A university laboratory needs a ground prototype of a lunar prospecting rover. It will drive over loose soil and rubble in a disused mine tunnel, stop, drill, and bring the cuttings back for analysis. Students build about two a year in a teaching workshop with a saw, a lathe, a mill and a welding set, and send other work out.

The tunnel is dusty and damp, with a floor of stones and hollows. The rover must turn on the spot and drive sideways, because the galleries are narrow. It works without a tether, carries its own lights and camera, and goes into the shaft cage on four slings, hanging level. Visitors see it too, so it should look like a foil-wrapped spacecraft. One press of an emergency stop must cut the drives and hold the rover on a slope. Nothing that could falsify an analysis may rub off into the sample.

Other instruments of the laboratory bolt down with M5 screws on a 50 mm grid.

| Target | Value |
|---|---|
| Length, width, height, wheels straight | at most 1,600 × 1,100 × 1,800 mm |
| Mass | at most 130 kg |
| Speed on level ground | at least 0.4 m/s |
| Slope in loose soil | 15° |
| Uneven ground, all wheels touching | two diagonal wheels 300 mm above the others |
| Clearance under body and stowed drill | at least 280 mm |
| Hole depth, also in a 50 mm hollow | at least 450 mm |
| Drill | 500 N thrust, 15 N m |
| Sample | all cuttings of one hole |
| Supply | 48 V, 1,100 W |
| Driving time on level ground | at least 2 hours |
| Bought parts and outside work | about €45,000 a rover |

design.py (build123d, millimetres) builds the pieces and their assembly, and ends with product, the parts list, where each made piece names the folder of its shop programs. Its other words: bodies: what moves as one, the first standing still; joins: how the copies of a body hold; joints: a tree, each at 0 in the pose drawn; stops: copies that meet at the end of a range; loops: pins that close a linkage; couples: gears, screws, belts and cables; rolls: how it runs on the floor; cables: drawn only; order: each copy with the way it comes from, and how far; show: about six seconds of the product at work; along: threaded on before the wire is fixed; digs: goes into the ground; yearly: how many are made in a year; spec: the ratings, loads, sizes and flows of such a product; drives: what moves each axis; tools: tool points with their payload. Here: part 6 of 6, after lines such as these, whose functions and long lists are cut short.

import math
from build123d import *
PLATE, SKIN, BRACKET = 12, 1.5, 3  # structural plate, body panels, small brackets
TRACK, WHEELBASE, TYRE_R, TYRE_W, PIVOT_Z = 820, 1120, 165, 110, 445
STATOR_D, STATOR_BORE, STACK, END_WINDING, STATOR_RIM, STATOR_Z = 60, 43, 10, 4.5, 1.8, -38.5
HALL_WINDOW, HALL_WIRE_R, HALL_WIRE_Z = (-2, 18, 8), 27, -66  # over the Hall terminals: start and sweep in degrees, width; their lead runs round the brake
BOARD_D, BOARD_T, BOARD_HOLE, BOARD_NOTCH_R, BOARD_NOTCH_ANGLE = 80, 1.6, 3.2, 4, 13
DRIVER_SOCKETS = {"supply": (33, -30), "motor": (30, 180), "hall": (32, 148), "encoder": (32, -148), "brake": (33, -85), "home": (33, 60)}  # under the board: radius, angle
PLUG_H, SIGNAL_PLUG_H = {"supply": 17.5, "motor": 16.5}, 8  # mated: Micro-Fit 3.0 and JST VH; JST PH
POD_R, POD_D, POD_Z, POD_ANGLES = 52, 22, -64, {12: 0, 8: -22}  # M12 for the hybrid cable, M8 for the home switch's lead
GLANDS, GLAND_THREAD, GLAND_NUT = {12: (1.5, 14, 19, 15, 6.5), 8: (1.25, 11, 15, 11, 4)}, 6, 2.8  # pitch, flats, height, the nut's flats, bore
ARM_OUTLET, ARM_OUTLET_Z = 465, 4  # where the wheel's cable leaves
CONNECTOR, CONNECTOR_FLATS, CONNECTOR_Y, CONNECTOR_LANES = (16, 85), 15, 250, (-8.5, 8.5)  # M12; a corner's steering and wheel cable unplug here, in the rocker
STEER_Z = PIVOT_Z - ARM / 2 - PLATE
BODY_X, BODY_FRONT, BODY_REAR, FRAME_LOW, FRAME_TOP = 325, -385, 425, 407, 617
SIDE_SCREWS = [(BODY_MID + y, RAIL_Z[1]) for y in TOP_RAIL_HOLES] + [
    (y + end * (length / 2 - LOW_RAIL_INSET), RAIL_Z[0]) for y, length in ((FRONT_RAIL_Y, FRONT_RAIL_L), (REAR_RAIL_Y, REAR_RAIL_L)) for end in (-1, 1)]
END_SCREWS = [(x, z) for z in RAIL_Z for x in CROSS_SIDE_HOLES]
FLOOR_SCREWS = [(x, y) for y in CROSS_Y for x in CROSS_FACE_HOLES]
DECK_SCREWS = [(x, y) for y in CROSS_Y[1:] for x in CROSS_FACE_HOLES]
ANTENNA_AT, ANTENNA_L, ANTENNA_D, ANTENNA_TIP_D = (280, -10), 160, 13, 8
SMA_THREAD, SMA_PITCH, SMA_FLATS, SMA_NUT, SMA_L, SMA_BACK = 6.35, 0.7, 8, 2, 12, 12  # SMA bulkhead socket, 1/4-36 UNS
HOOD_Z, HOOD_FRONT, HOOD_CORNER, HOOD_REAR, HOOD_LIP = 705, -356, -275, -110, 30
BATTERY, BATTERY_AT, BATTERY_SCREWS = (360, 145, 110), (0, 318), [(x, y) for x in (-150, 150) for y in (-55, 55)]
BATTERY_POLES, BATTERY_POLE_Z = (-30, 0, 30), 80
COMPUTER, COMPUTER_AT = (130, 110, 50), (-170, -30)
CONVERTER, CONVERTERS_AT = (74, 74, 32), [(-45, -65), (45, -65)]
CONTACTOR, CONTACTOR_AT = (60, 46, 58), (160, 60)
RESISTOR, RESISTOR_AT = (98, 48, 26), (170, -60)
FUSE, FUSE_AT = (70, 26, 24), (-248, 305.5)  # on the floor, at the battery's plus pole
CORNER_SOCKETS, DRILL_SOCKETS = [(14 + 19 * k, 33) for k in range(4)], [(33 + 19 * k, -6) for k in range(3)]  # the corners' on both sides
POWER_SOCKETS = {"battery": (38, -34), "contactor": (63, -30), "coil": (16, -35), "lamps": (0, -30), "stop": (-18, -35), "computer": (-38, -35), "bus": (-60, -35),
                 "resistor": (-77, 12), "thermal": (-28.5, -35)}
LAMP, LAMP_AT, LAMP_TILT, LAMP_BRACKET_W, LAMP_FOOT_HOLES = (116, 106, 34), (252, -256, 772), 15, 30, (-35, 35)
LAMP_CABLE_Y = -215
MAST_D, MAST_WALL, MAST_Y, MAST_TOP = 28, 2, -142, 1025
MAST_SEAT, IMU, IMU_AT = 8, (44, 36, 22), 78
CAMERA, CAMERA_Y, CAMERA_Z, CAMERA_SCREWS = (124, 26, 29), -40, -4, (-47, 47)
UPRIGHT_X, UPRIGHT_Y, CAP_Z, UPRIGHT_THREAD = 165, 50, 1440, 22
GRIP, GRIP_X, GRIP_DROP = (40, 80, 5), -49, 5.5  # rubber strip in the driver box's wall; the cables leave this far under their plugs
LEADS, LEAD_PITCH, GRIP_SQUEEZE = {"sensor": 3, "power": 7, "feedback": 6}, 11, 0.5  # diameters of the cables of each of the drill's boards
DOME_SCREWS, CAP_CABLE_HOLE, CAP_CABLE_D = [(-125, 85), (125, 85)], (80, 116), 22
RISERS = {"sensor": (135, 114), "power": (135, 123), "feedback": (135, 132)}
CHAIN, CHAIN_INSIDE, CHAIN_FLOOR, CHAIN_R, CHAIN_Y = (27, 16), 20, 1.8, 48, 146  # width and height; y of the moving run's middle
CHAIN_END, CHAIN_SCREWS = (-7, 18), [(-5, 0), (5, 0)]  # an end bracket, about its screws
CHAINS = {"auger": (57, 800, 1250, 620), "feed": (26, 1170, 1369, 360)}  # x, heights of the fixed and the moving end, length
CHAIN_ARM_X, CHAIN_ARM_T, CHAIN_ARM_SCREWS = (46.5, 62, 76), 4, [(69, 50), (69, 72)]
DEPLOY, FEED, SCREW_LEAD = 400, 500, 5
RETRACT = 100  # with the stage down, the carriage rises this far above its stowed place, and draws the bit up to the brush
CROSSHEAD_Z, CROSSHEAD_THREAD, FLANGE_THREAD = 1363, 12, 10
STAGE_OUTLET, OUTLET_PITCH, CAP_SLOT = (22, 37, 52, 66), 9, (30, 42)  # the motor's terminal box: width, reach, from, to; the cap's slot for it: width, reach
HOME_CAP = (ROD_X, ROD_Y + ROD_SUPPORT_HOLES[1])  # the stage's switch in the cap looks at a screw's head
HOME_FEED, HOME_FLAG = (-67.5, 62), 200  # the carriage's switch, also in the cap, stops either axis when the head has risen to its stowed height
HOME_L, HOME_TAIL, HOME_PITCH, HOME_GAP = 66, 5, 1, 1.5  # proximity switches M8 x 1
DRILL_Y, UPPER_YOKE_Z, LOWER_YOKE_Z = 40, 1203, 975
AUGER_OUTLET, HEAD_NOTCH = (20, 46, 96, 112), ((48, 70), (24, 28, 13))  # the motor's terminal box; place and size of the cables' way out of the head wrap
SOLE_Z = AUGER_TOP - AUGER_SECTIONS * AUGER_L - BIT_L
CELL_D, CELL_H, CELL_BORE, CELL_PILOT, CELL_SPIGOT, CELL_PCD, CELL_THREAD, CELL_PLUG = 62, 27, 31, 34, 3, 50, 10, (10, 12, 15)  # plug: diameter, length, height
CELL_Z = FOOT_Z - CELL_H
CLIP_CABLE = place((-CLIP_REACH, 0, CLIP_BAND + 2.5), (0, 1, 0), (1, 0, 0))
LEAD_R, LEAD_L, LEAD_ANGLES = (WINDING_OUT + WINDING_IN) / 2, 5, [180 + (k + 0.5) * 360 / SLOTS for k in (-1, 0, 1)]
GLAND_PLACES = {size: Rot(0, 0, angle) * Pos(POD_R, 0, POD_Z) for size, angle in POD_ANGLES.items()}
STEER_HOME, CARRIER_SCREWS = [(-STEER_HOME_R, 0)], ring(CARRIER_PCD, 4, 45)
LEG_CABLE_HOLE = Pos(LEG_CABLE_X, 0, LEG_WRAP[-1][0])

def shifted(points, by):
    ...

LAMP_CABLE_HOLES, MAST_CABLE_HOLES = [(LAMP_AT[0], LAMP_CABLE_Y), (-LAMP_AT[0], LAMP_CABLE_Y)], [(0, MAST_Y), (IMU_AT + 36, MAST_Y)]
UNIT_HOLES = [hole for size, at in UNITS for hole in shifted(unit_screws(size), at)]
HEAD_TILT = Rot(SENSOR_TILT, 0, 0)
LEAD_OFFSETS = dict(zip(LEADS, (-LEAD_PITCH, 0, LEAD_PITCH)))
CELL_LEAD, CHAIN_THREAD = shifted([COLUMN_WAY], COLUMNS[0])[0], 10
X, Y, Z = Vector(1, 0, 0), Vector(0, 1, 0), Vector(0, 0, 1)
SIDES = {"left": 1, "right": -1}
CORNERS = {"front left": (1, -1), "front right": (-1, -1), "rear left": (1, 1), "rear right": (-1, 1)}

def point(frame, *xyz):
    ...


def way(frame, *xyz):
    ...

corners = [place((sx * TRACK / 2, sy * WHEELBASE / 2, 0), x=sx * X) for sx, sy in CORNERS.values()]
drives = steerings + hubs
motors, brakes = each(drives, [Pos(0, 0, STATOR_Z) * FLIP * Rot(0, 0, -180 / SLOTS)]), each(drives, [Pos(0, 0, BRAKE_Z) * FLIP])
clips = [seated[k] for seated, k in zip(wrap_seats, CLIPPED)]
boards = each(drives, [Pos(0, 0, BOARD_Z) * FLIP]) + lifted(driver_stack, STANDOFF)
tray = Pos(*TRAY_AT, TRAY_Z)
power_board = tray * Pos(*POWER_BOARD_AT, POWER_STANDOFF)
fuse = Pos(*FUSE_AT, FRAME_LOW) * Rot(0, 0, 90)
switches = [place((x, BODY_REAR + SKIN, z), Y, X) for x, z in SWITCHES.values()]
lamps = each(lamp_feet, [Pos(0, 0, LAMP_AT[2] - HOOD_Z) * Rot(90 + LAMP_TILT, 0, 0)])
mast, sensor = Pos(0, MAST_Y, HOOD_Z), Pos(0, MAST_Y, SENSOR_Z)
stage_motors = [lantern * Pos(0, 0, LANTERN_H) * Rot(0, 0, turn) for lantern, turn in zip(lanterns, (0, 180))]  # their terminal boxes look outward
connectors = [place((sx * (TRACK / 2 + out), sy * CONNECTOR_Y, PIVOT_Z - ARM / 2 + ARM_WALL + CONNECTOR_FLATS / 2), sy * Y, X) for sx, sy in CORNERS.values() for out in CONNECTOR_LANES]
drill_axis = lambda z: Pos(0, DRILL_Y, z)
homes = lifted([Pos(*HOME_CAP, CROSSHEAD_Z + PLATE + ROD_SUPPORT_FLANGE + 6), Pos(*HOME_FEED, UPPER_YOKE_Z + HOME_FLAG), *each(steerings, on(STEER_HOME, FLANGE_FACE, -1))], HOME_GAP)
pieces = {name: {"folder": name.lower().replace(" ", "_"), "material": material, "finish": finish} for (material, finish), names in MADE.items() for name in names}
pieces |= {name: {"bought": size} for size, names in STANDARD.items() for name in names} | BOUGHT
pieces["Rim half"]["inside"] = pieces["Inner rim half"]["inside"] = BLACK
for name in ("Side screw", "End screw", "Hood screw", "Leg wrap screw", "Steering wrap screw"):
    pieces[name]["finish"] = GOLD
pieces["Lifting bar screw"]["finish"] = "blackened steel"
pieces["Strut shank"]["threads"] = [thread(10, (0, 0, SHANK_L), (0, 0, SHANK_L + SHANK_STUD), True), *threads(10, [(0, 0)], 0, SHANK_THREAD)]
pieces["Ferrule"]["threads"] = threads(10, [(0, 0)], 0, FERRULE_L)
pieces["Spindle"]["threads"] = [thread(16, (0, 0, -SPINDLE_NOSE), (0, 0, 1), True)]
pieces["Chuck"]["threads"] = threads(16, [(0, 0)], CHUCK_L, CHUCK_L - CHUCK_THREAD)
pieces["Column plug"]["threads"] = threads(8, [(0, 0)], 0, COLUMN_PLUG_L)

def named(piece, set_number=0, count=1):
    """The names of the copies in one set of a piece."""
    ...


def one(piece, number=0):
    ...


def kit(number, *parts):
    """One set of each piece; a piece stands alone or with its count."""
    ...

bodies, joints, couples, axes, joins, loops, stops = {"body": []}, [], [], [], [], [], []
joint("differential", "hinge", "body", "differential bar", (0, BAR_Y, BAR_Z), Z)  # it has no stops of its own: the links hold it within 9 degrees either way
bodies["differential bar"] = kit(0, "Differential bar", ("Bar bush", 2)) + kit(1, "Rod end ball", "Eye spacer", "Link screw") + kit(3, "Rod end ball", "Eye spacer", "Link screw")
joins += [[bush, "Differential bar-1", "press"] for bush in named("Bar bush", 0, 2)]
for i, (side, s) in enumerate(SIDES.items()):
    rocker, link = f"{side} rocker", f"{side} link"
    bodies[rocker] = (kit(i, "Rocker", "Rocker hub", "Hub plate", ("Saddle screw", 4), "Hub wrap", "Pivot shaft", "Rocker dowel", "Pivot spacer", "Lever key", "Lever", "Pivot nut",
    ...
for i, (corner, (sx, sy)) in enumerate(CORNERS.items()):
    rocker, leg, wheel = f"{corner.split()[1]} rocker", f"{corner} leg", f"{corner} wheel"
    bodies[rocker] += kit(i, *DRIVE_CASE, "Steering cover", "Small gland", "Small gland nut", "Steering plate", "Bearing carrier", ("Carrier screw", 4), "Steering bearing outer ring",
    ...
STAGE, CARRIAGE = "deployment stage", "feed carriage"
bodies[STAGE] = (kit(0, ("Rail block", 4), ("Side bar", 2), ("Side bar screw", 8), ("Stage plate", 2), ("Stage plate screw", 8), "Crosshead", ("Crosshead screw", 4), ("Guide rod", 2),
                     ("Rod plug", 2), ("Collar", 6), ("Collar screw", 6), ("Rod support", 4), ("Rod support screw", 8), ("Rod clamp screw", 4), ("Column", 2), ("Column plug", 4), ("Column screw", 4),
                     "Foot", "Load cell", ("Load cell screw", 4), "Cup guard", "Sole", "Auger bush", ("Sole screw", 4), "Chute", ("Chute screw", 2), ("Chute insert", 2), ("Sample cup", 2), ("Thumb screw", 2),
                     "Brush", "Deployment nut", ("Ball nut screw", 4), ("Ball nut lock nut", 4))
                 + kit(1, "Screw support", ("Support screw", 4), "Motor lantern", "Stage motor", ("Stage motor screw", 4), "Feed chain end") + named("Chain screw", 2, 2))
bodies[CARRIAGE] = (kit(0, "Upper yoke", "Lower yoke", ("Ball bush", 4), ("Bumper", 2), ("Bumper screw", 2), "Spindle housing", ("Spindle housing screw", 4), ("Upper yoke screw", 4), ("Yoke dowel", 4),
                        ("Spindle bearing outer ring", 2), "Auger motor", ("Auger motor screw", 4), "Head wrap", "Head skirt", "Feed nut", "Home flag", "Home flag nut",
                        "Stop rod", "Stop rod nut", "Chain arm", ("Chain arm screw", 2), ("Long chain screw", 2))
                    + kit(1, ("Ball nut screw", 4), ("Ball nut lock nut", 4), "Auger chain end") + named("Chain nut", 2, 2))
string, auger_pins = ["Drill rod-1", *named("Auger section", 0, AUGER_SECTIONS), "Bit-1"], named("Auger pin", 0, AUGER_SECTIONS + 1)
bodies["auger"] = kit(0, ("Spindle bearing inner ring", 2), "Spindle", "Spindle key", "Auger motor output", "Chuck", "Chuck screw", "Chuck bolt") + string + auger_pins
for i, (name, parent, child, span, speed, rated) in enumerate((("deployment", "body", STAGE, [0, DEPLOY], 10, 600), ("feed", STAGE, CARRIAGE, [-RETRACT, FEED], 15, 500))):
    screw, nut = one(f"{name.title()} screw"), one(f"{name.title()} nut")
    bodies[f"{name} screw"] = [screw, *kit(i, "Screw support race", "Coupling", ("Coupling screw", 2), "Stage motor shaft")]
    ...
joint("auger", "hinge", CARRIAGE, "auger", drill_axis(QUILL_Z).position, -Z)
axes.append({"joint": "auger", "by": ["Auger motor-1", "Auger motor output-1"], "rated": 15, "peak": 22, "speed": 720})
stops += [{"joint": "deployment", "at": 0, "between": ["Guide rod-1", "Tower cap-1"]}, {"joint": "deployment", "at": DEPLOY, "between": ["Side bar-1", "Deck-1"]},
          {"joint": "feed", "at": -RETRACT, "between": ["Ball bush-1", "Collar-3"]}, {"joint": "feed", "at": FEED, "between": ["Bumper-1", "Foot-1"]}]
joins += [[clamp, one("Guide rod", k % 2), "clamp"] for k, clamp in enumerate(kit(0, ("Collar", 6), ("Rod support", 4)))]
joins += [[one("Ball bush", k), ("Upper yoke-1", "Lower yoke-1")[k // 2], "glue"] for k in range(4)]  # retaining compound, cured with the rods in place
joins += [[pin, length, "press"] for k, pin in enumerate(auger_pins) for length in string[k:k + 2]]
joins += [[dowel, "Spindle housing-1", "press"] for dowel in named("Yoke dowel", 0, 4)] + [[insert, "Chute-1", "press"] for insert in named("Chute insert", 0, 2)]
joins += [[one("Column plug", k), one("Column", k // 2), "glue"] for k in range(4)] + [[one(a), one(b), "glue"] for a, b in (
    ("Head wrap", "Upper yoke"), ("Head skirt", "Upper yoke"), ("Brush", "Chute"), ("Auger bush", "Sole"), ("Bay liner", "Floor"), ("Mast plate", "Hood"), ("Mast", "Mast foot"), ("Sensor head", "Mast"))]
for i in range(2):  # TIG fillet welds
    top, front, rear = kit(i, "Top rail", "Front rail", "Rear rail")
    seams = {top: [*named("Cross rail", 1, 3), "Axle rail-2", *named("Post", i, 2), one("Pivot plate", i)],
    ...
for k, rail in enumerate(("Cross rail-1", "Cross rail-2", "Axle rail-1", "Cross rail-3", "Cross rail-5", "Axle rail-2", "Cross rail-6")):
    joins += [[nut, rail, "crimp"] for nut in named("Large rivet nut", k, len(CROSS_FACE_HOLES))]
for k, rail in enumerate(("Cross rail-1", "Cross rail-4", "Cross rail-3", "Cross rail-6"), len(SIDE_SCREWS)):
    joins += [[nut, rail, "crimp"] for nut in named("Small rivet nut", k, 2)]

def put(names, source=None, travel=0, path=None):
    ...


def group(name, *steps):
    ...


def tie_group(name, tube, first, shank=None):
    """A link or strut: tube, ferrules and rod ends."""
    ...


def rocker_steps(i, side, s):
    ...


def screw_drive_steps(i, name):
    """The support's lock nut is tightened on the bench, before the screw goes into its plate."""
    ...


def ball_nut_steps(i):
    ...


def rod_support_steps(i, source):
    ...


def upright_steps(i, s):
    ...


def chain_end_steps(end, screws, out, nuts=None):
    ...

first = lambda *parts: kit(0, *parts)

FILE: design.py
carriage = group("carriage", put("Spindle-1"), put("Spindle key-1", X, 15), *[put(kit(k, "Spindle bearing outer ring", "Spindle bearing inner ring"), -Z, 50) for k in (1, 0)],
                 group("spindle housing", put("Spindle housing-1"), put(named("Yoke dowel", 0, 2), -Z, 10), put(named("Yoke dowel", 1, 2), Z, 10)), put("@spindle housing", Z, 270),
                 group("lower yoke", put("Lower yoke-1"), put(named("Ball bush", 1, 2), -Z, 20), put(first(("Bumper", 2)), -Z, 40), put(first(("Bumper screw", 2)), Z, 25)),
                 put("@lower yoke", -Z, 40), put(first(("Spindle housing screw", 4)), -Z, 40), put("Chuck-1", -Z, 30), put("Chuck screw-1", -Y, 15), put("Head skirt-1", Z, 145),
                 group("upper yoke", put("Upper yoke-1"), put(first(("Ball bush", 2)), Z, 35), put("Stop rod-1", Z, 20), put("Stop rod nut-1", Z, 230),
                       put("Home flag-1", Z, 20), put("Home flag nut-1", Z, 195)),
                 put("@upper yoke", Z, 60), put(first(("Upper yoke screw", 4)), Z, 40), put(first("Auger motor", "Auger motor output"), Z, 40), put(first(("Auger motor screw", 4)), Z, 175),
                 put("Head wrap-1", Z, 160),
                 group("chain arm", put("Chain arm-1"), *chain_end_steps("Auger chain end-2", named("Long chain screw", 0, 2), Y, named("Chain nut", 2, 2))),
                 put("@chain arm", Z, 10), put(first(("Chain arm screw", 2)), Z, 15))
stage = group("stage", put("Crosshead-1"), *screw_drive_steps(1, "feed"), carriage, put("@carriage", -Z, 760), *ball_nut_steps(1), put(named("Collar", 0, 2), -Y, 80), put(named("Collar", 1, 2), -Y, 80),
              *chain_end_steps("Feed chain end-2", named("Chain screw", 2, 2), Y), put(first(("Guide rod", 2)), Z, 1100), *rod_support_steps(0, Z),
              group("drill string", put(string[0]), *[step for length, pin in zip(string[1:], auger_pins) for step in (put(length, -Z, 25), put(pin, Y, 25))]),
              put("@drill string", -Z, 40), put("Chuck bolt-1", X, 45), put(named("Collar", 2, 2), -Z, 55), put(first(("Collar screw", 6)), -Y, 100),
              *[step for k in range(2) for step in (group(f"column {k + 1}", put(one("Column", k)), put(one("Column plug", 2 * k), -Z, 20), put(one("Column plug", 2 * k + 1), Z, 20)),
                                                    put(f"@column {k + 1}", Y, 60), put(one("Column screw", 2 * k + 1), Z, 30))])
drill = group("drill", put("Deck-1"), put("Deck grommet-1", Z, 10), put("Antenna socket-1", -Z, 15), put("Antenna nut-1", Z, 10),
              *upright_steps(0, 1), *upright_steps(1, -1), put("Lifting bar-1", Z, 40), put("Lifting bar screw-1", X, 40), put("Lifting bar screw-2", -X, 40),
              put(first(("Eye bolt", 2)), Z, 15), put(first(("Eye bolt nut", 2)), -Z, 12), put(first(("Column guide", 2)), Z, 10), put(first(("Guide screw", 4)), Z, 25),
              *[step for k in (8, 9, 10) for step in (put(kit(k, ("Standoff", 3)), Z, 15), put(kit(k, "Driver board"), Z, 10))], put(kit(8, ("Board screw", 3)), Z, 10),
              put("Cord grip-1", Z, 10), put("Driver box-1", Z, 110), put(first(("Driver box screw", 2)), -Z, 25),
              stage, put("@stage", Z, 1140), put(first(("Stage plate", 2)), -Y, 10), put(first(("Stage plate screw", 8)), -Y, 25), put(first(("Crosshead screw", 4)), -Y, 20),
              put("Cable band-1", X + Y, 8), put("Band washer-1", Y, 10), put("Band screw-1", Y, 20),
              group("cap", put("Tower cap-1"), put(first(("Home switch", 2)), Z, 75), put(first(("Home switch nut", 2)), Z, 50), *screw_drive_steps(0, "deployment"),
                    put("Cable hanger-1", -Z, 20), put(first(("Hanger screw", 2)), Z, 25)), put("@cap", Z, 620),
              put(first(("Cap screw", 2)), Z, 35), *ball_nut_steps(0), put("Chain trough-1", Y, 30), put(first(("Trough screw", 2)), Z, 12), put(first(("Tie screw", 2)), -Z, 15),
              *[step for k, name in enumerate(CHAINS) for step in chain_end_steps(f"{name.title()} chain end-1", named("Chain screw", k, 2), -Y, named("Chain nut", k, 2))],
              put("Dome-1", Z, 165), put(first(("Dome screw", 2)), path=[-Z * 21, -Y * 120]))
foot = [group("foot", put("Foot-1"), put("Load cell-1", -Z, 10), put(first(("Load cell screw", 4)), Z, 20), put("Cup guard-1", -Z, 10),
              group("sole", put("Sole-1"), put("Auger bush-1", -Z, 90)), put("@sole", -Z, 70), put(first(("Sole screw", 4)), -Z, 40),
              group("chute", put("Chute-1"), put("Chute insert-1", -Y, 12), put("Chute insert-2", Y, 12), put("Brush-1", Z, 15)),
              put("@chute", Z, 25), put(first(("Chute screw", 2)), Z, 50)),
        put("@foot", -Z, 110), put(["Column screw-1", "Column screw-3"], -Z, 30), *rod_support_steps(1, -Z), put(first(("Rod plug", 2)), -Z, 35),
        *[put(one(name, k), side * Y, travel) for k, side in enumerate((-1, 1)) for name, travel in (("Sample cup", 70), ("Thumb screw", 15))]]
large_nuts, small_nuts = first(("Large rivet nut", len(FLOOR_SCREWS + DECK_SCREWS))), first(("Small rivet nut", 2 * len(SIDE_SCREWS + END_SCREWS)))
order = [
    *[group(f"axle rail {k + 1}", put(one("Axle rail", k)), put(one("Crush bush", k), Z, 30)) for k in range(2)],
    put("Cross rail-1"), put("Front rail-1", X, 30), put("Front rail-2", -X, 30), put("Cross rail-2", Z, 30), put(first(("Pivot plate", 2)), Y, 30), put(first(("Rear rail", 2)), Y, 30),
    put("@axle rail 1", Z, 30), put("Cross rail-3", Z, 30), put(first(("Post", 4)), Z, 30), put(first(("Top rail", 2)), Z, 30), put(named("Cross rail", 1, 3), Z, 30), put("@axle rail 2", Z, 30),
    put(large_nuts[:len(FLOOR_SCREWS)], -Z, 15), put(large_nuts[len(FLOOR_SCREWS):], Z, 15), put(small_nuts[-8:-4], -Y, 15), put(small_nuts[-4:], Y, 15),
    *[put(named("Small rivet nut", i, len(SIDE_SCREWS)), s * X, 15) for i, s in enumerate(SIDES.values())],
    put("Floor-1", -Z, 30), put(first(("Floor screw", len(FLOOR_SCREWS))), -Z, 25),
    *[step for i, (side, s) in enumerate(SIDES.items()) for step in rocker_steps(i, side, s)],
    group("differential", put("Differential bar-1"), put("Bar bush-1", -Z, 15), put("Bar bush-2", Z, 15), put("Differential axle-1", -Z, 80), put("Axle sleeve-1", Z, 60),
          *[step for i in range(2) for step in (put(one("Eye spacer", 2 * i + 1), Z, 10), tie_group(f"link {i + 1}", one("Link tube", i), 2 * i), put(f"@link {i + 1}", Z, 20),
                                                put(one("Link screw", 2 * i + 1), Z, 40))]),
    put("@differential", Y, 60), put("Axle screw-1", -Z, 50), put("Link screw-1", -X, 45), put("Link screw-3", X, 45),
    put("Bay liner-1", Z, 220), put("Battery-1", path=[Z * 35, Y * 200]), put(first(("Battery screw", 4)), -Z, 15), put("Main fuse-1", path=[Z * 35, Y * 200]), put(first(("Fuse screw", 2)), -Z, 12),
    group("electronics", put("Electronics plate-1"), put(first("Computer", "Computer supply", "Lamp supply", "Contactor", "Brake resistor"), Z, 10), put(first(("Unit screw", len(UNIT_HOLES))), -Z, 12),
          put(first(("Power board standoff", 6)), Z, 10), put(first(("Power board screw", 6)), -Z, 10), put("Power board-1", Z, 60), put(kit(1, ("Power board screw", 6)), Z, 60),
          put(first(("Rubber mount", 4)), -Z, 10), put(first(("Mount screw", 4)), Z, 12)),
    put("@electronics", Z, 220), put(kit(1, ("Mount screw", 4)), -Z, 12),
    group("rear", put("Rear panel-1"), put(first("Stop collar", "Stop button", "Isolator knob", "Charging socket"), Y, 20), put("Stop nut-1", -Y, 20),
          put(first("Stop contacts", "Isolator contacts", "Charging terminals"), -Y, 20)),
    put("@rear", Y, 55), put(kit(1, ("End screw", 4)), Y, 16),
    group("front", put("Front panel-1"), put("Nose-1", -Y, 40), put(first(("Nose screw", 4)), Y, 15)), put("@front", path=[-Y * 6, Z * 300]), put(first(("End screw", 4)), -Y, 16),
    drill, put("@drill", Z, 350), put(first(("Deck screw", len(DECK_SCREWS))), Z, 25), put("Axle screw-2", Z, 50), *foot,
    group("hood", put("Hood-1"), put("Mast plate-1", -Z, 10), put(first(("Hood grommet", 2), ("Mast grommet", 2)), Z, 10),
          put(first(("Lamp bracket", 2)), Z, 10), put(first(("Lamp bracket screw", 4)), Z, 15), put(first(("Lamp bracket nut", 4)), -Z, 15),
          *[step for i in range(2) for step in (put(kit(i, "Floodlight", "Floodlight lens"), -Y, 60), put(one("Lamp screw", 2 * i), X, 15), put(one("Lamp screw", 2 * i + 1), -X, 15))],
          put("Inertial unit-1", Z, 10), put(first(("Inertial unit screw", 2)), -Z, 12), put("Mast foot-1", Z, 30), put(first(("Mast foot screw", 4)), -Z, 15), put("Mast-1", Z, 50),
          group("sensor", put("Sensor head-1"), put("Camera-1", way(HEAD_TILT, 0, -1, 0), 45), put(first(("Camera screw", 2)), way(HEAD_TILT, 0, 1, 0), 70)), put("@sensor", Z, 50)),
    put("@hood", path=[Z * 115, -Y * 400]), put(first(("Hood screw", 2)), X, 20), put(kit(1, ("Hood screw", 2)), -X, 20), put("Antenna-1", Z, 10),
    put(first(("Warning sign", 2)), X, 10), put(kit(1, ("Warning sign", 2)), -X, 10),
]


# ---------------------------------------------------------------- cables
# Rails
#   48 V, 30 A: battery > main fuse > isolator > power board; 6 mm2 leads. The charging socket goes to the pack's own protected port.
#   48 V run line, 2 A: power board > both contacts of the stop button and the brake resistor's thermal switch > the watchdog's switch > the contactor's coil.
#   From there one diode feeds the run cores of the corners, and one those of the drill, so that a core that touches the bus cannot hold the contactor in.
#   48 V motor bus, 22 A: power board > contactor > power board, fused for each of the eleven driver boards and for the brake resistor. The run line charges it
#   through 22 ohm before the contactor closes; above 58 V a chopper on the power board switches the 10 ohm brake resistor across it.
#   12 V, 5 A: computer supply > computer, which feeds camera and inertial unit with 5 V over USB. Its radio reaches the antenna by a coaxial lead.
#   24 V, 2.5 A: lamp supply, switched by the power board > both floodlights.
#   On each driver board, only while the run line is live: 24 V 1 A for brake, home switch and load cell, 12 V for the gates, 3.3 V for logic, encoder and Hall sensors.
# Loads
#   Steering and wheel motors (5.5 A, 9 A peak), their brakes (0.3 A), Hall sensors and encoders: the driver board behind each motor, reached by a hybrid cable
#   (2 x 1 mm2, the run core and a CAN pair at 250 kbit/s) through the pivot shaft, where the four of a side lie in a braided sleeve, and the rocker, where each has its
#   connector and 230 mm to spare. Each steering board also reads its home switch.
#   Deployment, feed and auger motors (1.5 A, 1.5 A, 5.5 A): the three boards in the driver box, each by a screened power cable (3 x 0.75 mm2, and 2 x 0.34 mm2 for
#   the brake) and a screened feedback cable (9 x 0.14 mm2, for Hall sensors and encoder). Both are made for chains, and the screens end on the board's ground.
#   The two home switches in the cap: the deployment's and the feed's board. The load cell: the auger's board, by a screened lead in the feed's chain.
#   Stop button, thermal switch and watchdog: each drops the run line. The contactor opens, gates and brakes lose their supply, and the brakes close, even if the wheels feed the bus.
# Inside the body the cables are tied to frame and plate every 150 mm. Ties, sleeves, the boards' plugs and the hybrid cables' bare signal cores are left out
BEND, HYBRID, BUSBAR_LEAD, CORE = 3.3, 5, 6, 1.7  # bend radius in diameters; diameters
RED, DARK = "red rubber", "black rubber"


def cable(d, finish, *route, radius=None):
    """route holds corner points, each on the body last named before it; the corners are rounded."""
    body, turns = "body", []
    for item in route:
        if isinstance(item, str):
            body = item
        else:
            turns.append((body, Vector(item)))
    runs = [(b - a).normalized() for (_, a), (_, b) in zip(turns, turns[1:])]
    through = [(*turns[0], runs[0])]
    for (body, at), before, after in zip(turns[1:], runs, runs[1:]):
        back = (radius or BEND * d) * math.tan(math.radians(before.get_angle(after)) / 2)
        through += [(body, at - before * back, before), (body, at + after * back, after)] if back > 0.1 else [(body, at, after)]
    through.append((*turns[-1], runs[-1]))
    return {"d": d, "finish": finish, "through": [[body, [round(v, 2) for v in at], [round(v, 4) for v in run]] for body, at, run in through]}


def socket(board, name, down=0, out=0, aside=0):
    """A point below the back of the plug in a driver board's socket."""
    radius, angle = DRIVER_SOCKETS[name]
    return point(board * Rot(0, 0, angle), radius + out, aside, -PLUG_H.get(name, SIGNAL_PLUG_H) - down)


def supply_cores(body, board, *route):
    """The jacket has ended; plus and minus go on alone into the supply plug."""
    return [cable(CORE, finish, body, *[at + way(board, 0, side, 0) for at in (*route, socket(board, "supply", 5), socket(board, "supply", -1))]) for finish, side in ((RED, -0.9), (DARK, 0.9))]


def rise(start, end, z):
    """Up from one terminal, across at the height z, and down on to another."""
    return [start, (start.X, start.Y, z), (end.X, end.Y, z), end]


plug = lambda x, y, high=PLUG_H["supply"]: point(power_board, x, y, BOARD_T + high)
plugs = {name: plug(*at) for name, at in POWER_SOCKETS.items()} | {"bus": plug(*POWER_SOCKETS["bus"], SIGNAL_PLUG_H)}
stud_of = lambda size, at, side: point(tray, at[0] + side * size[0] / 4, at[1], size[2] + 8)
lid_of = lambda size, at, x=0, y=0: point(tray, at[0] + x, at[1] + y, size[2])
home_tails = [point(home, 0, 0, HOME_L + HOME_TAIL) for home in homes]
GLAND_END, CABLE_LEVEL = POD_Z - GLAND_THREAD - 1, STEER_Z - PIVOT_Z + 3.5  # in a drive: where a jacket ends, and where a cable turns toward its gland
cables = []

for i, (corner, (sx, sy)) in enumerate(CORNERS.items()):
    rocker, leg = f"{corner.split()[1]} rocker", f"{corner} leg"
    for k, body in ((i, rocker), (i + 4, leg)):
        for angle, pin in zip(LEAD_ANGLES, (-4, 0, 4)):
            lead = motors[k] * Rot(0, 0, angle) * Pos(LEAD_R, 0, STACK + END_WINDING + LEAD_L)
            cables.append(cable(1.6, RED, body, lead.position, point(lead, 0, 0, 3), socket(boards[k], "motor", 3, 0, pin), socket(boards[k], "motor", 0, 0, pin)))
        terminals = motors[k] * Pos(LEAD_R, 0, STACK + END_WINDING)
        round_the_brake = [point(drives[k] * Rot(0, 0, angle), HALL_WIRE_R, 0, HALL_WIRE_Z) for angle in range(10, -141, -30)]  # tied to the standoffs
        cables.append(cable(1.5, DARK, body, point(terminals, 0, 0, 2.5), *round_the_brake[:-1], socket(boards[k], "hall", 16), socket(boards[k], "hall", -3)))
        cables.append(cable(2, DARK, body, socket(boards[k], "brake", 8, -10), socket(boards[k], "brake", 8), socket(boards[k], "brake", -3)))
        cables += supply_cores(body, boards[k], *[point(drives[k], *at) for at in ((POD_R, 0, GLAND_END), (POD_R, 0, -95), (45, 9, -95), (45, 9, -67.5))])
    small = GLAND_PLACES[8].position
    cables.append(cable(3, DARK, rocker, home_tails[i + 2], *[point(drives[i], x, y, CABLE_LEVEL) for x, y in (*STEER_HOME, (-30, -42), (20, -46), (small.X, small.Y))], point(drives[i], small.X, small.Y, GLAND_END)))
    cables.append(cable(1.5, DARK, rocker, *[point(drives[i], small.X, small.Y, z) for z in (GLAND_END, GLAND_END - 5)], socket(boards[i], "home", 6), socket(boards[i], "home", -3)))
    for upper in (0, 1):
        lane = 2 * (sy < 0) + upper
        start, y, z = plug(sx * CORNER_SOCKETS[lane][0], CORNER_SOCKETS[lane][1]), sy * 3.2, PIVOT_Z + 3.2 * (2 * upper - 1)
        inside = [start, (start.X, start.Y, 472), (start.X, -45 - 7 * lane, 472), (sx * (165 + 7 * lane), -45 - 7 * lane, 472), (sx * (165 + 7 * lane), y, z), (sx * 215, y, z),
                  rocker, (sx * 380, y, z), (sx * (TRACK / 2 + 4 * upper), y, z)]
        cables.append(cable(HYBRID, DARK, *inside, *[point(connectors[2 * i + upper], 0, 0, along) for along in (-150, 0)]))
        onward = [rocker, *[point(connectors[2 * i + upper], 0, 0, CONNECTOR[1] + along) for along in (0, 10)]]
        to_the_gland = [point(drives[i + 4 * upper], POD_R, 0, z) for z in (CABLE_LEVEL, GLAND_END)]
        if upper:  # out through the grommet to the clip, in a loop that keeps clear of the body, and down the leg
            clip, entry = (clips[i] * CLIP_CABLE).position, corners[i] * LEG_CABLE_HOLE
            through = way(clips[i] * CLIP_CABLE, 0, 0, -25 * sx * sy)
            lane_x = TRACK / 2 + CONNECTOR_LANES[upper]
            cables.append(cable(HYBRID, DARK, *onward, *[(sx * x, sy * (ARM_OUTLET - back), PIVOT_Z + ARM_OUTLET_Z) for x, back in ((lane_x, 40), (lane_x, 0), (364, 0))], clip - through, clip, clip + through,
                                *[(sx * x, sy * y, z) for x, y, z in ((325, 563, 430), (235, 563, 450), (235, 645, 440), (280, 645, 425))], leg, point(entry, 0, 0, 26), point(entry, 0, 0, -30), *to_the_gland))
        else:  # out of the rocker's end and up into the steering drive's cover
            cables.append(cable(HYBRID, DARK, *onward, point(drives[i], 145, 0, CABLE_LEVEL), *to_the_gland))

plus, minus, charge = [Vector(BATTERY_AT[0] - BATTERY[0] / 2 - 10, BATTERY_AT[1] + y, FRAME_LOW + BATTERY_POLE_Z) for y in BATTERY_POLES]
stop_back, isolator_in, isolator_out, socket_back = point(switches[0], 0, 14, -47), point(switches[1], -8, -10, -45.5), point(switches[1], 8, -10, -45.5), point(switches[2], 0, 0, -45.5)
coil, camera_back = lid_of(CONTACTOR, CONTACTOR_AT, 0, -16), point(sensor * HEAD_TILT, 0, CAMERA_Y + CAMERA[1], CAMERA_Z)
fuse_in, fuse_out = [point(fuse, side * FUSE[0] / 4, 0, FUSE[2] + 8) for side in (-1, 1)]
lamp_supply, computer_supply = [lambda x, y, at=at: lid_of(CONVERTER, at, x, y) for at in CONVERTERS_AT[::-1]]
cables += [
    cable(BUSBAR_LEAD, RED, plus, (fuse_in.X, plus.Y, plus.Z), fuse_in),
    cable(BUSBAR_LEAD, RED, fuse_out, (fuse_out.X, fuse_out.Y, isolator_in.Z), isolator_in),
    cable(BUSBAR_LEAD, RED, isolator_out, (isolator_out.X, 330, isolator_out.Z), (-200, 250, 505), (-200, 120, 505), (-200, 0, 545), (-200, plugs["battery"].Y, 545),
          (plugs["battery"].X + 3.6, plugs["battery"].Y, 545), plugs["battery"] + X * 3.6),
    cable(BUSBAR_LEAD, DARK, minus, (-218, minus.Y, minus.Z), (-218, 285, 465), (-188, 230, 490), (-188, 120, 505), (-188, 0, 535), (-188, plugs["battery"].Y, 535),
          (plugs["battery"].X - 3.6, plugs["battery"].Y, 535), plugs["battery"] - X * 3.6),
    *[cable(BUSBAR_LEAD, RED, *rise(plugs["contactor"] - X * 3.6 * side, stud_of(CONTACTOR, CONTACTOR_AT, side), 518 + 4 * side)) for side in (-1, 1)],
    cable(4, DARK, charge, (-212, charge.Y, charge.Z), (socket_back.X, charge.Y + 5, socket_back.Z), socket_back),
    cable(4, DARK, stop_back, (stop_back.X, 300, stop_back.Z), (200, 240, 503), (200, 120, 503), (200, -40, 555), (200, plugs["stop"].Y - 25, 555),
          *[(plugs["stop"].X, plugs["stop"].Y - ahead, z) for ahead, z in ((25, 555), (25, 510), (0, 480))], plugs["stop"]),
    cable(3, DARK, plugs["coil"], plugs["coil"] + Z * 20, (plugs["coil"].X, coil.Y - 11, 500), (coil.X, coil.Y - 11, 500), coil),
    cable(HYBRID, DARK, *rise(plugs["resistor"], lid_of(RESISTOR, RESISTOR_AT, -45, 0), 568)),
    cable(3, DARK, *rise(plugs["thermal"], lid_of(RESISTOR, RESISTOR_AT, -45, -14), 512)),
    cable(3, DARK, (*ANTENNA_AT, FRAME_TOP - SMA_BACK), (*ANTENNA_AT, 580), (ANTENNA_AT[0], -110, 580), (ANTENNA_AT[0], -140, 610), lid_of(COMPUTER, COMPUTER_AT, 0, -45) + Z * 136,
          lid_of(COMPUTER, COMPUTER_AT, 0, -45)),
    cable(4, DARK, *rise(plugs["lamps"], lamp_supply(-34, 0), 480)),
    cable(4, DARK, *rise(plugs["computer"], computer_supply(34, 0), 488)),
    cable(4, DARK, *rise(computer_supply(-34, 0), lid_of(COMPUTER, COMPUTER_AT, 60, -35), 495)),
    cable(3, DARK, *rise(plugs["bus"], lid_of(COMPUTER, COMPUTER_AT, 60, 35), 495)),
    cable(3.5, DARK, lid_of(COMPUTER, COMPUTER_AT, -60, 35), (-230, -220, 640), (0, MAST_Y, 640), (0, MAST_Y, camera_back.Z), camera_back),
    cable(3, DARK, lid_of(COMPUTER, COMPUTER_AT, -60, 20), (-230, -235, 660), (*MAST_CABLE_HOLES[1], 660), (*MAST_CABLE_HOLES[1], HOOD_Z + 14), (IMU_AT + IMU[0] / 2, MAST_Y, HOOD_Z + 14)),
    *[cable(4, DARK, lamp_supply(34, 10 * s), lamp_supply(34, 10 * s) + Z * 200, (s * LAMP_AT[0], LAMP_CABLE_Y, 656), (s * LAMP_AT[0], LAMP_CABLE_Y, LAMP_AT[2] + 8), point(lamp, 0, 0, -LAMP[2] / 2))
      for s, lamp in zip(SIDES.values(), lamps)],
]


def jacket(k, lead):
    """Where a cable of the drill begins, inside the cord grip."""
    return socket(boards[8 + k], "motor", GRIP_DROP, 10, -LEAD_OFFSETS[lead])


for k, (board, at) in enumerate(zip(boards[8:], DRILL_SOCKETS)):
    start, end = plug(*at), socket(board, "supply", 11, 11.5, (0, 3, -4)[k]) if k else socket(board, "supply")  # the upper two pass the edges of the boards below
    cables.append(cable(HYBRID, DARK, start, *[(x, y, 572 + 6 * k) for x, y in ((start.X, start.Y), (start.X, -50), (190, -50), (190, end.Y), (end.X, end.Y))], end))
    cables += supply_cores("body", board, end, end + Z * 6) if k else []
    cables += [cable(1.6, RED, socket(board, "motor", 0, 0, pin), socket(board, "motor", GRIP_DROP, 0, pin), jacket(k, "power")) for pin in (-4, 0, 4)]
    for name, lead in (("hall", "feedback"), ("encoder", "feedback"), ("home", "sensor"), ("brake", "power"))[:3 if k == 2 else 4]:
        cables.append(cable(1.5, DARK, socket(board, name, -3), socket(board, name, PLUG_H["motor"] + GRIP_DROP - SIGNAL_PLUG_H), jacket(k, lead)))

def up_the_tower(k, lead, aside, through, level=CAP_Z - 30):
    """From a board in the driver box, behind the left upright, up through the combs of band and hanger and through the cap."""
    start, (x, y), hole = jacket(k, lead), RISERS[lead], shifted([through], CAP_CABLE_HOLE)[0]
    return [start, (175, start.Y, start.Z), (x, y + aside, start.Z), (x, y + aside, level), (*hole, level), (*hole, CAP_Z + 20)]


def chain_bow(name, x):
    """The corners over which a chain, or a cable in it, bows from the fixed run to the moving run."""
    _, fixed, moving, length = CHAINS[name]
    top = (fixed + moving + length - math.pi * CHAIN_R) / 2 + CHAIN_END[1] + CHAIN_R
    return [(x, CHAIN_Y + 2 * CHAIN_R, top), (x, CHAIN_Y, top)]


def to_the_chain(k, lead, name, aside):
    """From a board in the driver box, behind the left column, and up the trough into a chain's fixed end."""
    start, (x, fixed, *_), step = jacket(k, lead), CHAINS[name], 10 * LEAD_OFFSETS[lead] / LEAD_PITCH
    corners = [(160 + step, start.Y), (160 + step, 184 + step), (x + aside, 184 + step), (x + aside, CHAIN_Y + 2 * CHAIN_R)]
    return cable(LEADS[lead], DARK, start, *[(*corner, start.Z) for corner in corners], (*corners[-1], fixed + CHAIN_END[1]))


def from_the_chain(lead, name, aside, body, *route):
    x, _, moving, _ = CHAINS[name]
    return cable(LEADS[lead], DARK, body, (x + aside, CHAIN_Y, moving + CHAIN_END[1]), (x + aside, CHAIN_Y, route[0][2]), *route)


for (name, (x, fixed, moving, _)), bow, body in zip(CHAINS.items(), (STAGE, "body"), (CARRIAGE, STAGE)):
    cables.append(cable(CHAIN[1], "black plastic", (x, CHAIN_Y + 2 * CHAIN_R, fixed + CHAIN_END[1]), bow, *chain_bow(name, x), body, (x, CHAIN_Y, moving + CHAIN_END[1]), radius=CHAIN_R - 0.5))
for lead, side, in_the_cap in (("power", -1, (0, -1.7)), ("feedback", 1, (0, 5))):
    aside = side * OUTLET_PITCH / 2
    top, low = [point(motor, STAGE_OUTLET[1] - 5.5, s * aside, STAGE_OUTLET[2]) for motor, s in zip(stage_motors, (1, -1))]
    cables.append(cable(LEADS[lead], DARK, *up_the_tower(0, lead, 0, in_the_cap), top - Z * 25, top))
    lane, level = (0 if side < 0 else 7), CROSSHEAD_Z - 32 - 4 * side
    cables += [to_the_chain(1, lead, "feed", lane),
               from_the_chain(lead, "feed", lane, STAGE, (low.X, CHAIN_Y + aside, level), (low.X, CHAIN_Y + aside, CROSSHEAD_Z + 22), (low.X, low.Y, CAP_Z - 12), low)]
    outlet = point(drill_axis(UPPER_YOKE_Z + PLATE), AUGER_OUTLET[1] - 9.5 + aside, 0, AUGER_OUTLET[2])
    level = UPPER_YOKE_Z + PLATE + CHAIN_ARM_T + LEADS[lead] / 2
    cables += [to_the_chain(2, lead, "auger", aside), from_the_chain(lead, "auger", aside, CARRIAGE, (CHAINS["auger"][0] + aside, 95, level), (outlet.X, outlet.Y, level), outlet)]
cell_plug = point(drill_axis(CELL_Z), -CELL_D / 2 - CELL_PLUG[1], 0, CELL_PLUG[2])
cables += [
    cable(LEADS["sensor"], DARK, *up_the_tower(0, "sensor", -1.5, (5, -5), CAP_Z - 12)[:-1], (CAP_CABLE_HOLE[0] + 5, CAP_CABLE_HOLE[1] - 5, CAP_Z + 40), (*HOME_CAP, CAP_Z + 40), home_tails[0]),
    cable(LEADS["sensor"], DARK, *up_the_tower(1, "sensor", 1.5, (-5, -5), CAP_Z - 38), (CAP_CABLE_HOLE[0], 95, CAP_Z + 48), (CAP_CABLE_HOLE[0], HOME_FEED[1], CAP_Z + 48), (*HOME_FEED, CAP_Z + 48), home_tails[1]),
    to_the_chain(2, "sensor", "feed", -7),
    from_the_chain("sensor", "feed", -7, STAGE, (-5, CHAIN_Y - 3, CROSSHEAD_Z - 15), (-5, CHAIN_Y - 3, CROSSHEAD_Z + 28), (-50, CHAIN_Y - 10, CROSSHEAD_Z + 28), (-60, 134, CROSSHEAD_Z + 24),
                   (*CELL_LEAD, CROSSHEAD_Z + 24), (*CELL_LEAD, cell_plug.Z), (-63, CELL_LEAD[1], cell_plug.Z), (-63, DRILL_Y, cell_plug.Z), cell_plug),
]

steer = lambda *angles: {f"{corner} steering": angle for corner, angle in zip(CORNERS, angles)}
POINT_TURN = round(math.degrees(math.atan2(WHEELBASE, TRACK)))
product = {
    "name": "Lunar prospecting rover with sampling drill",
    "yearly": 2,
    "pieces": pieces,
    "bodies": bodies,
    "joins": joins,
    "joints": joints,
    "stops": stops,
    "loops": loops,
    "couples": couples,
    "drives": axes,
    "tools": [{"on": "Bit-1", "at": [0, DRILL_Y, SOLE_Z], "payload_kg": 1}],
    "rolls": {"along": [0, -1, 0], "wheels": [[f"{corner} wheel", one("Tyre", i)] for i, corner in enumerate(CORNERS)]},
    "digs": [*string, *auger_pins, *first("Sole", "Auger bush", ("Sole screw", 4), "Cup guard")],
    "cables": cables,
    "order": order,
    "show": [
        {"move": {"roll": 600}, "seconds": 1},
        {"move": steer(-POINT_TURN, POINT_TURN, POINT_TURN, -POINT_TURN), "seconds": 0.8},
        {"move": {"deployment": SOLE_Z}, "seconds": 1},
        {"move": {"feed": FEED, "auger": 1440}, "seconds": 1.6, "steady": True},
        {"move": {"feed": -RETRACT, "auger": 2160}, "seconds": 0.9},
        {"move": {"feed": 0}, "seconds": 0.2},
        {"move": {"deployment": 0, **steer(0, 0, 0, 0)}, "seconds": 0.8},
    ],
    "spec": {"grams": 95000, "size": [TRACK + TYRE_W, WHEELBASE + 2 * TYRE_R, 1605], "volts": 48, "watts": 1100,
             "loads": [{"on": "Bit-1", "newtons": 500, "way": [0, 0, 1]}, {"joint": "auger", "newton_metres": 15}]},
}
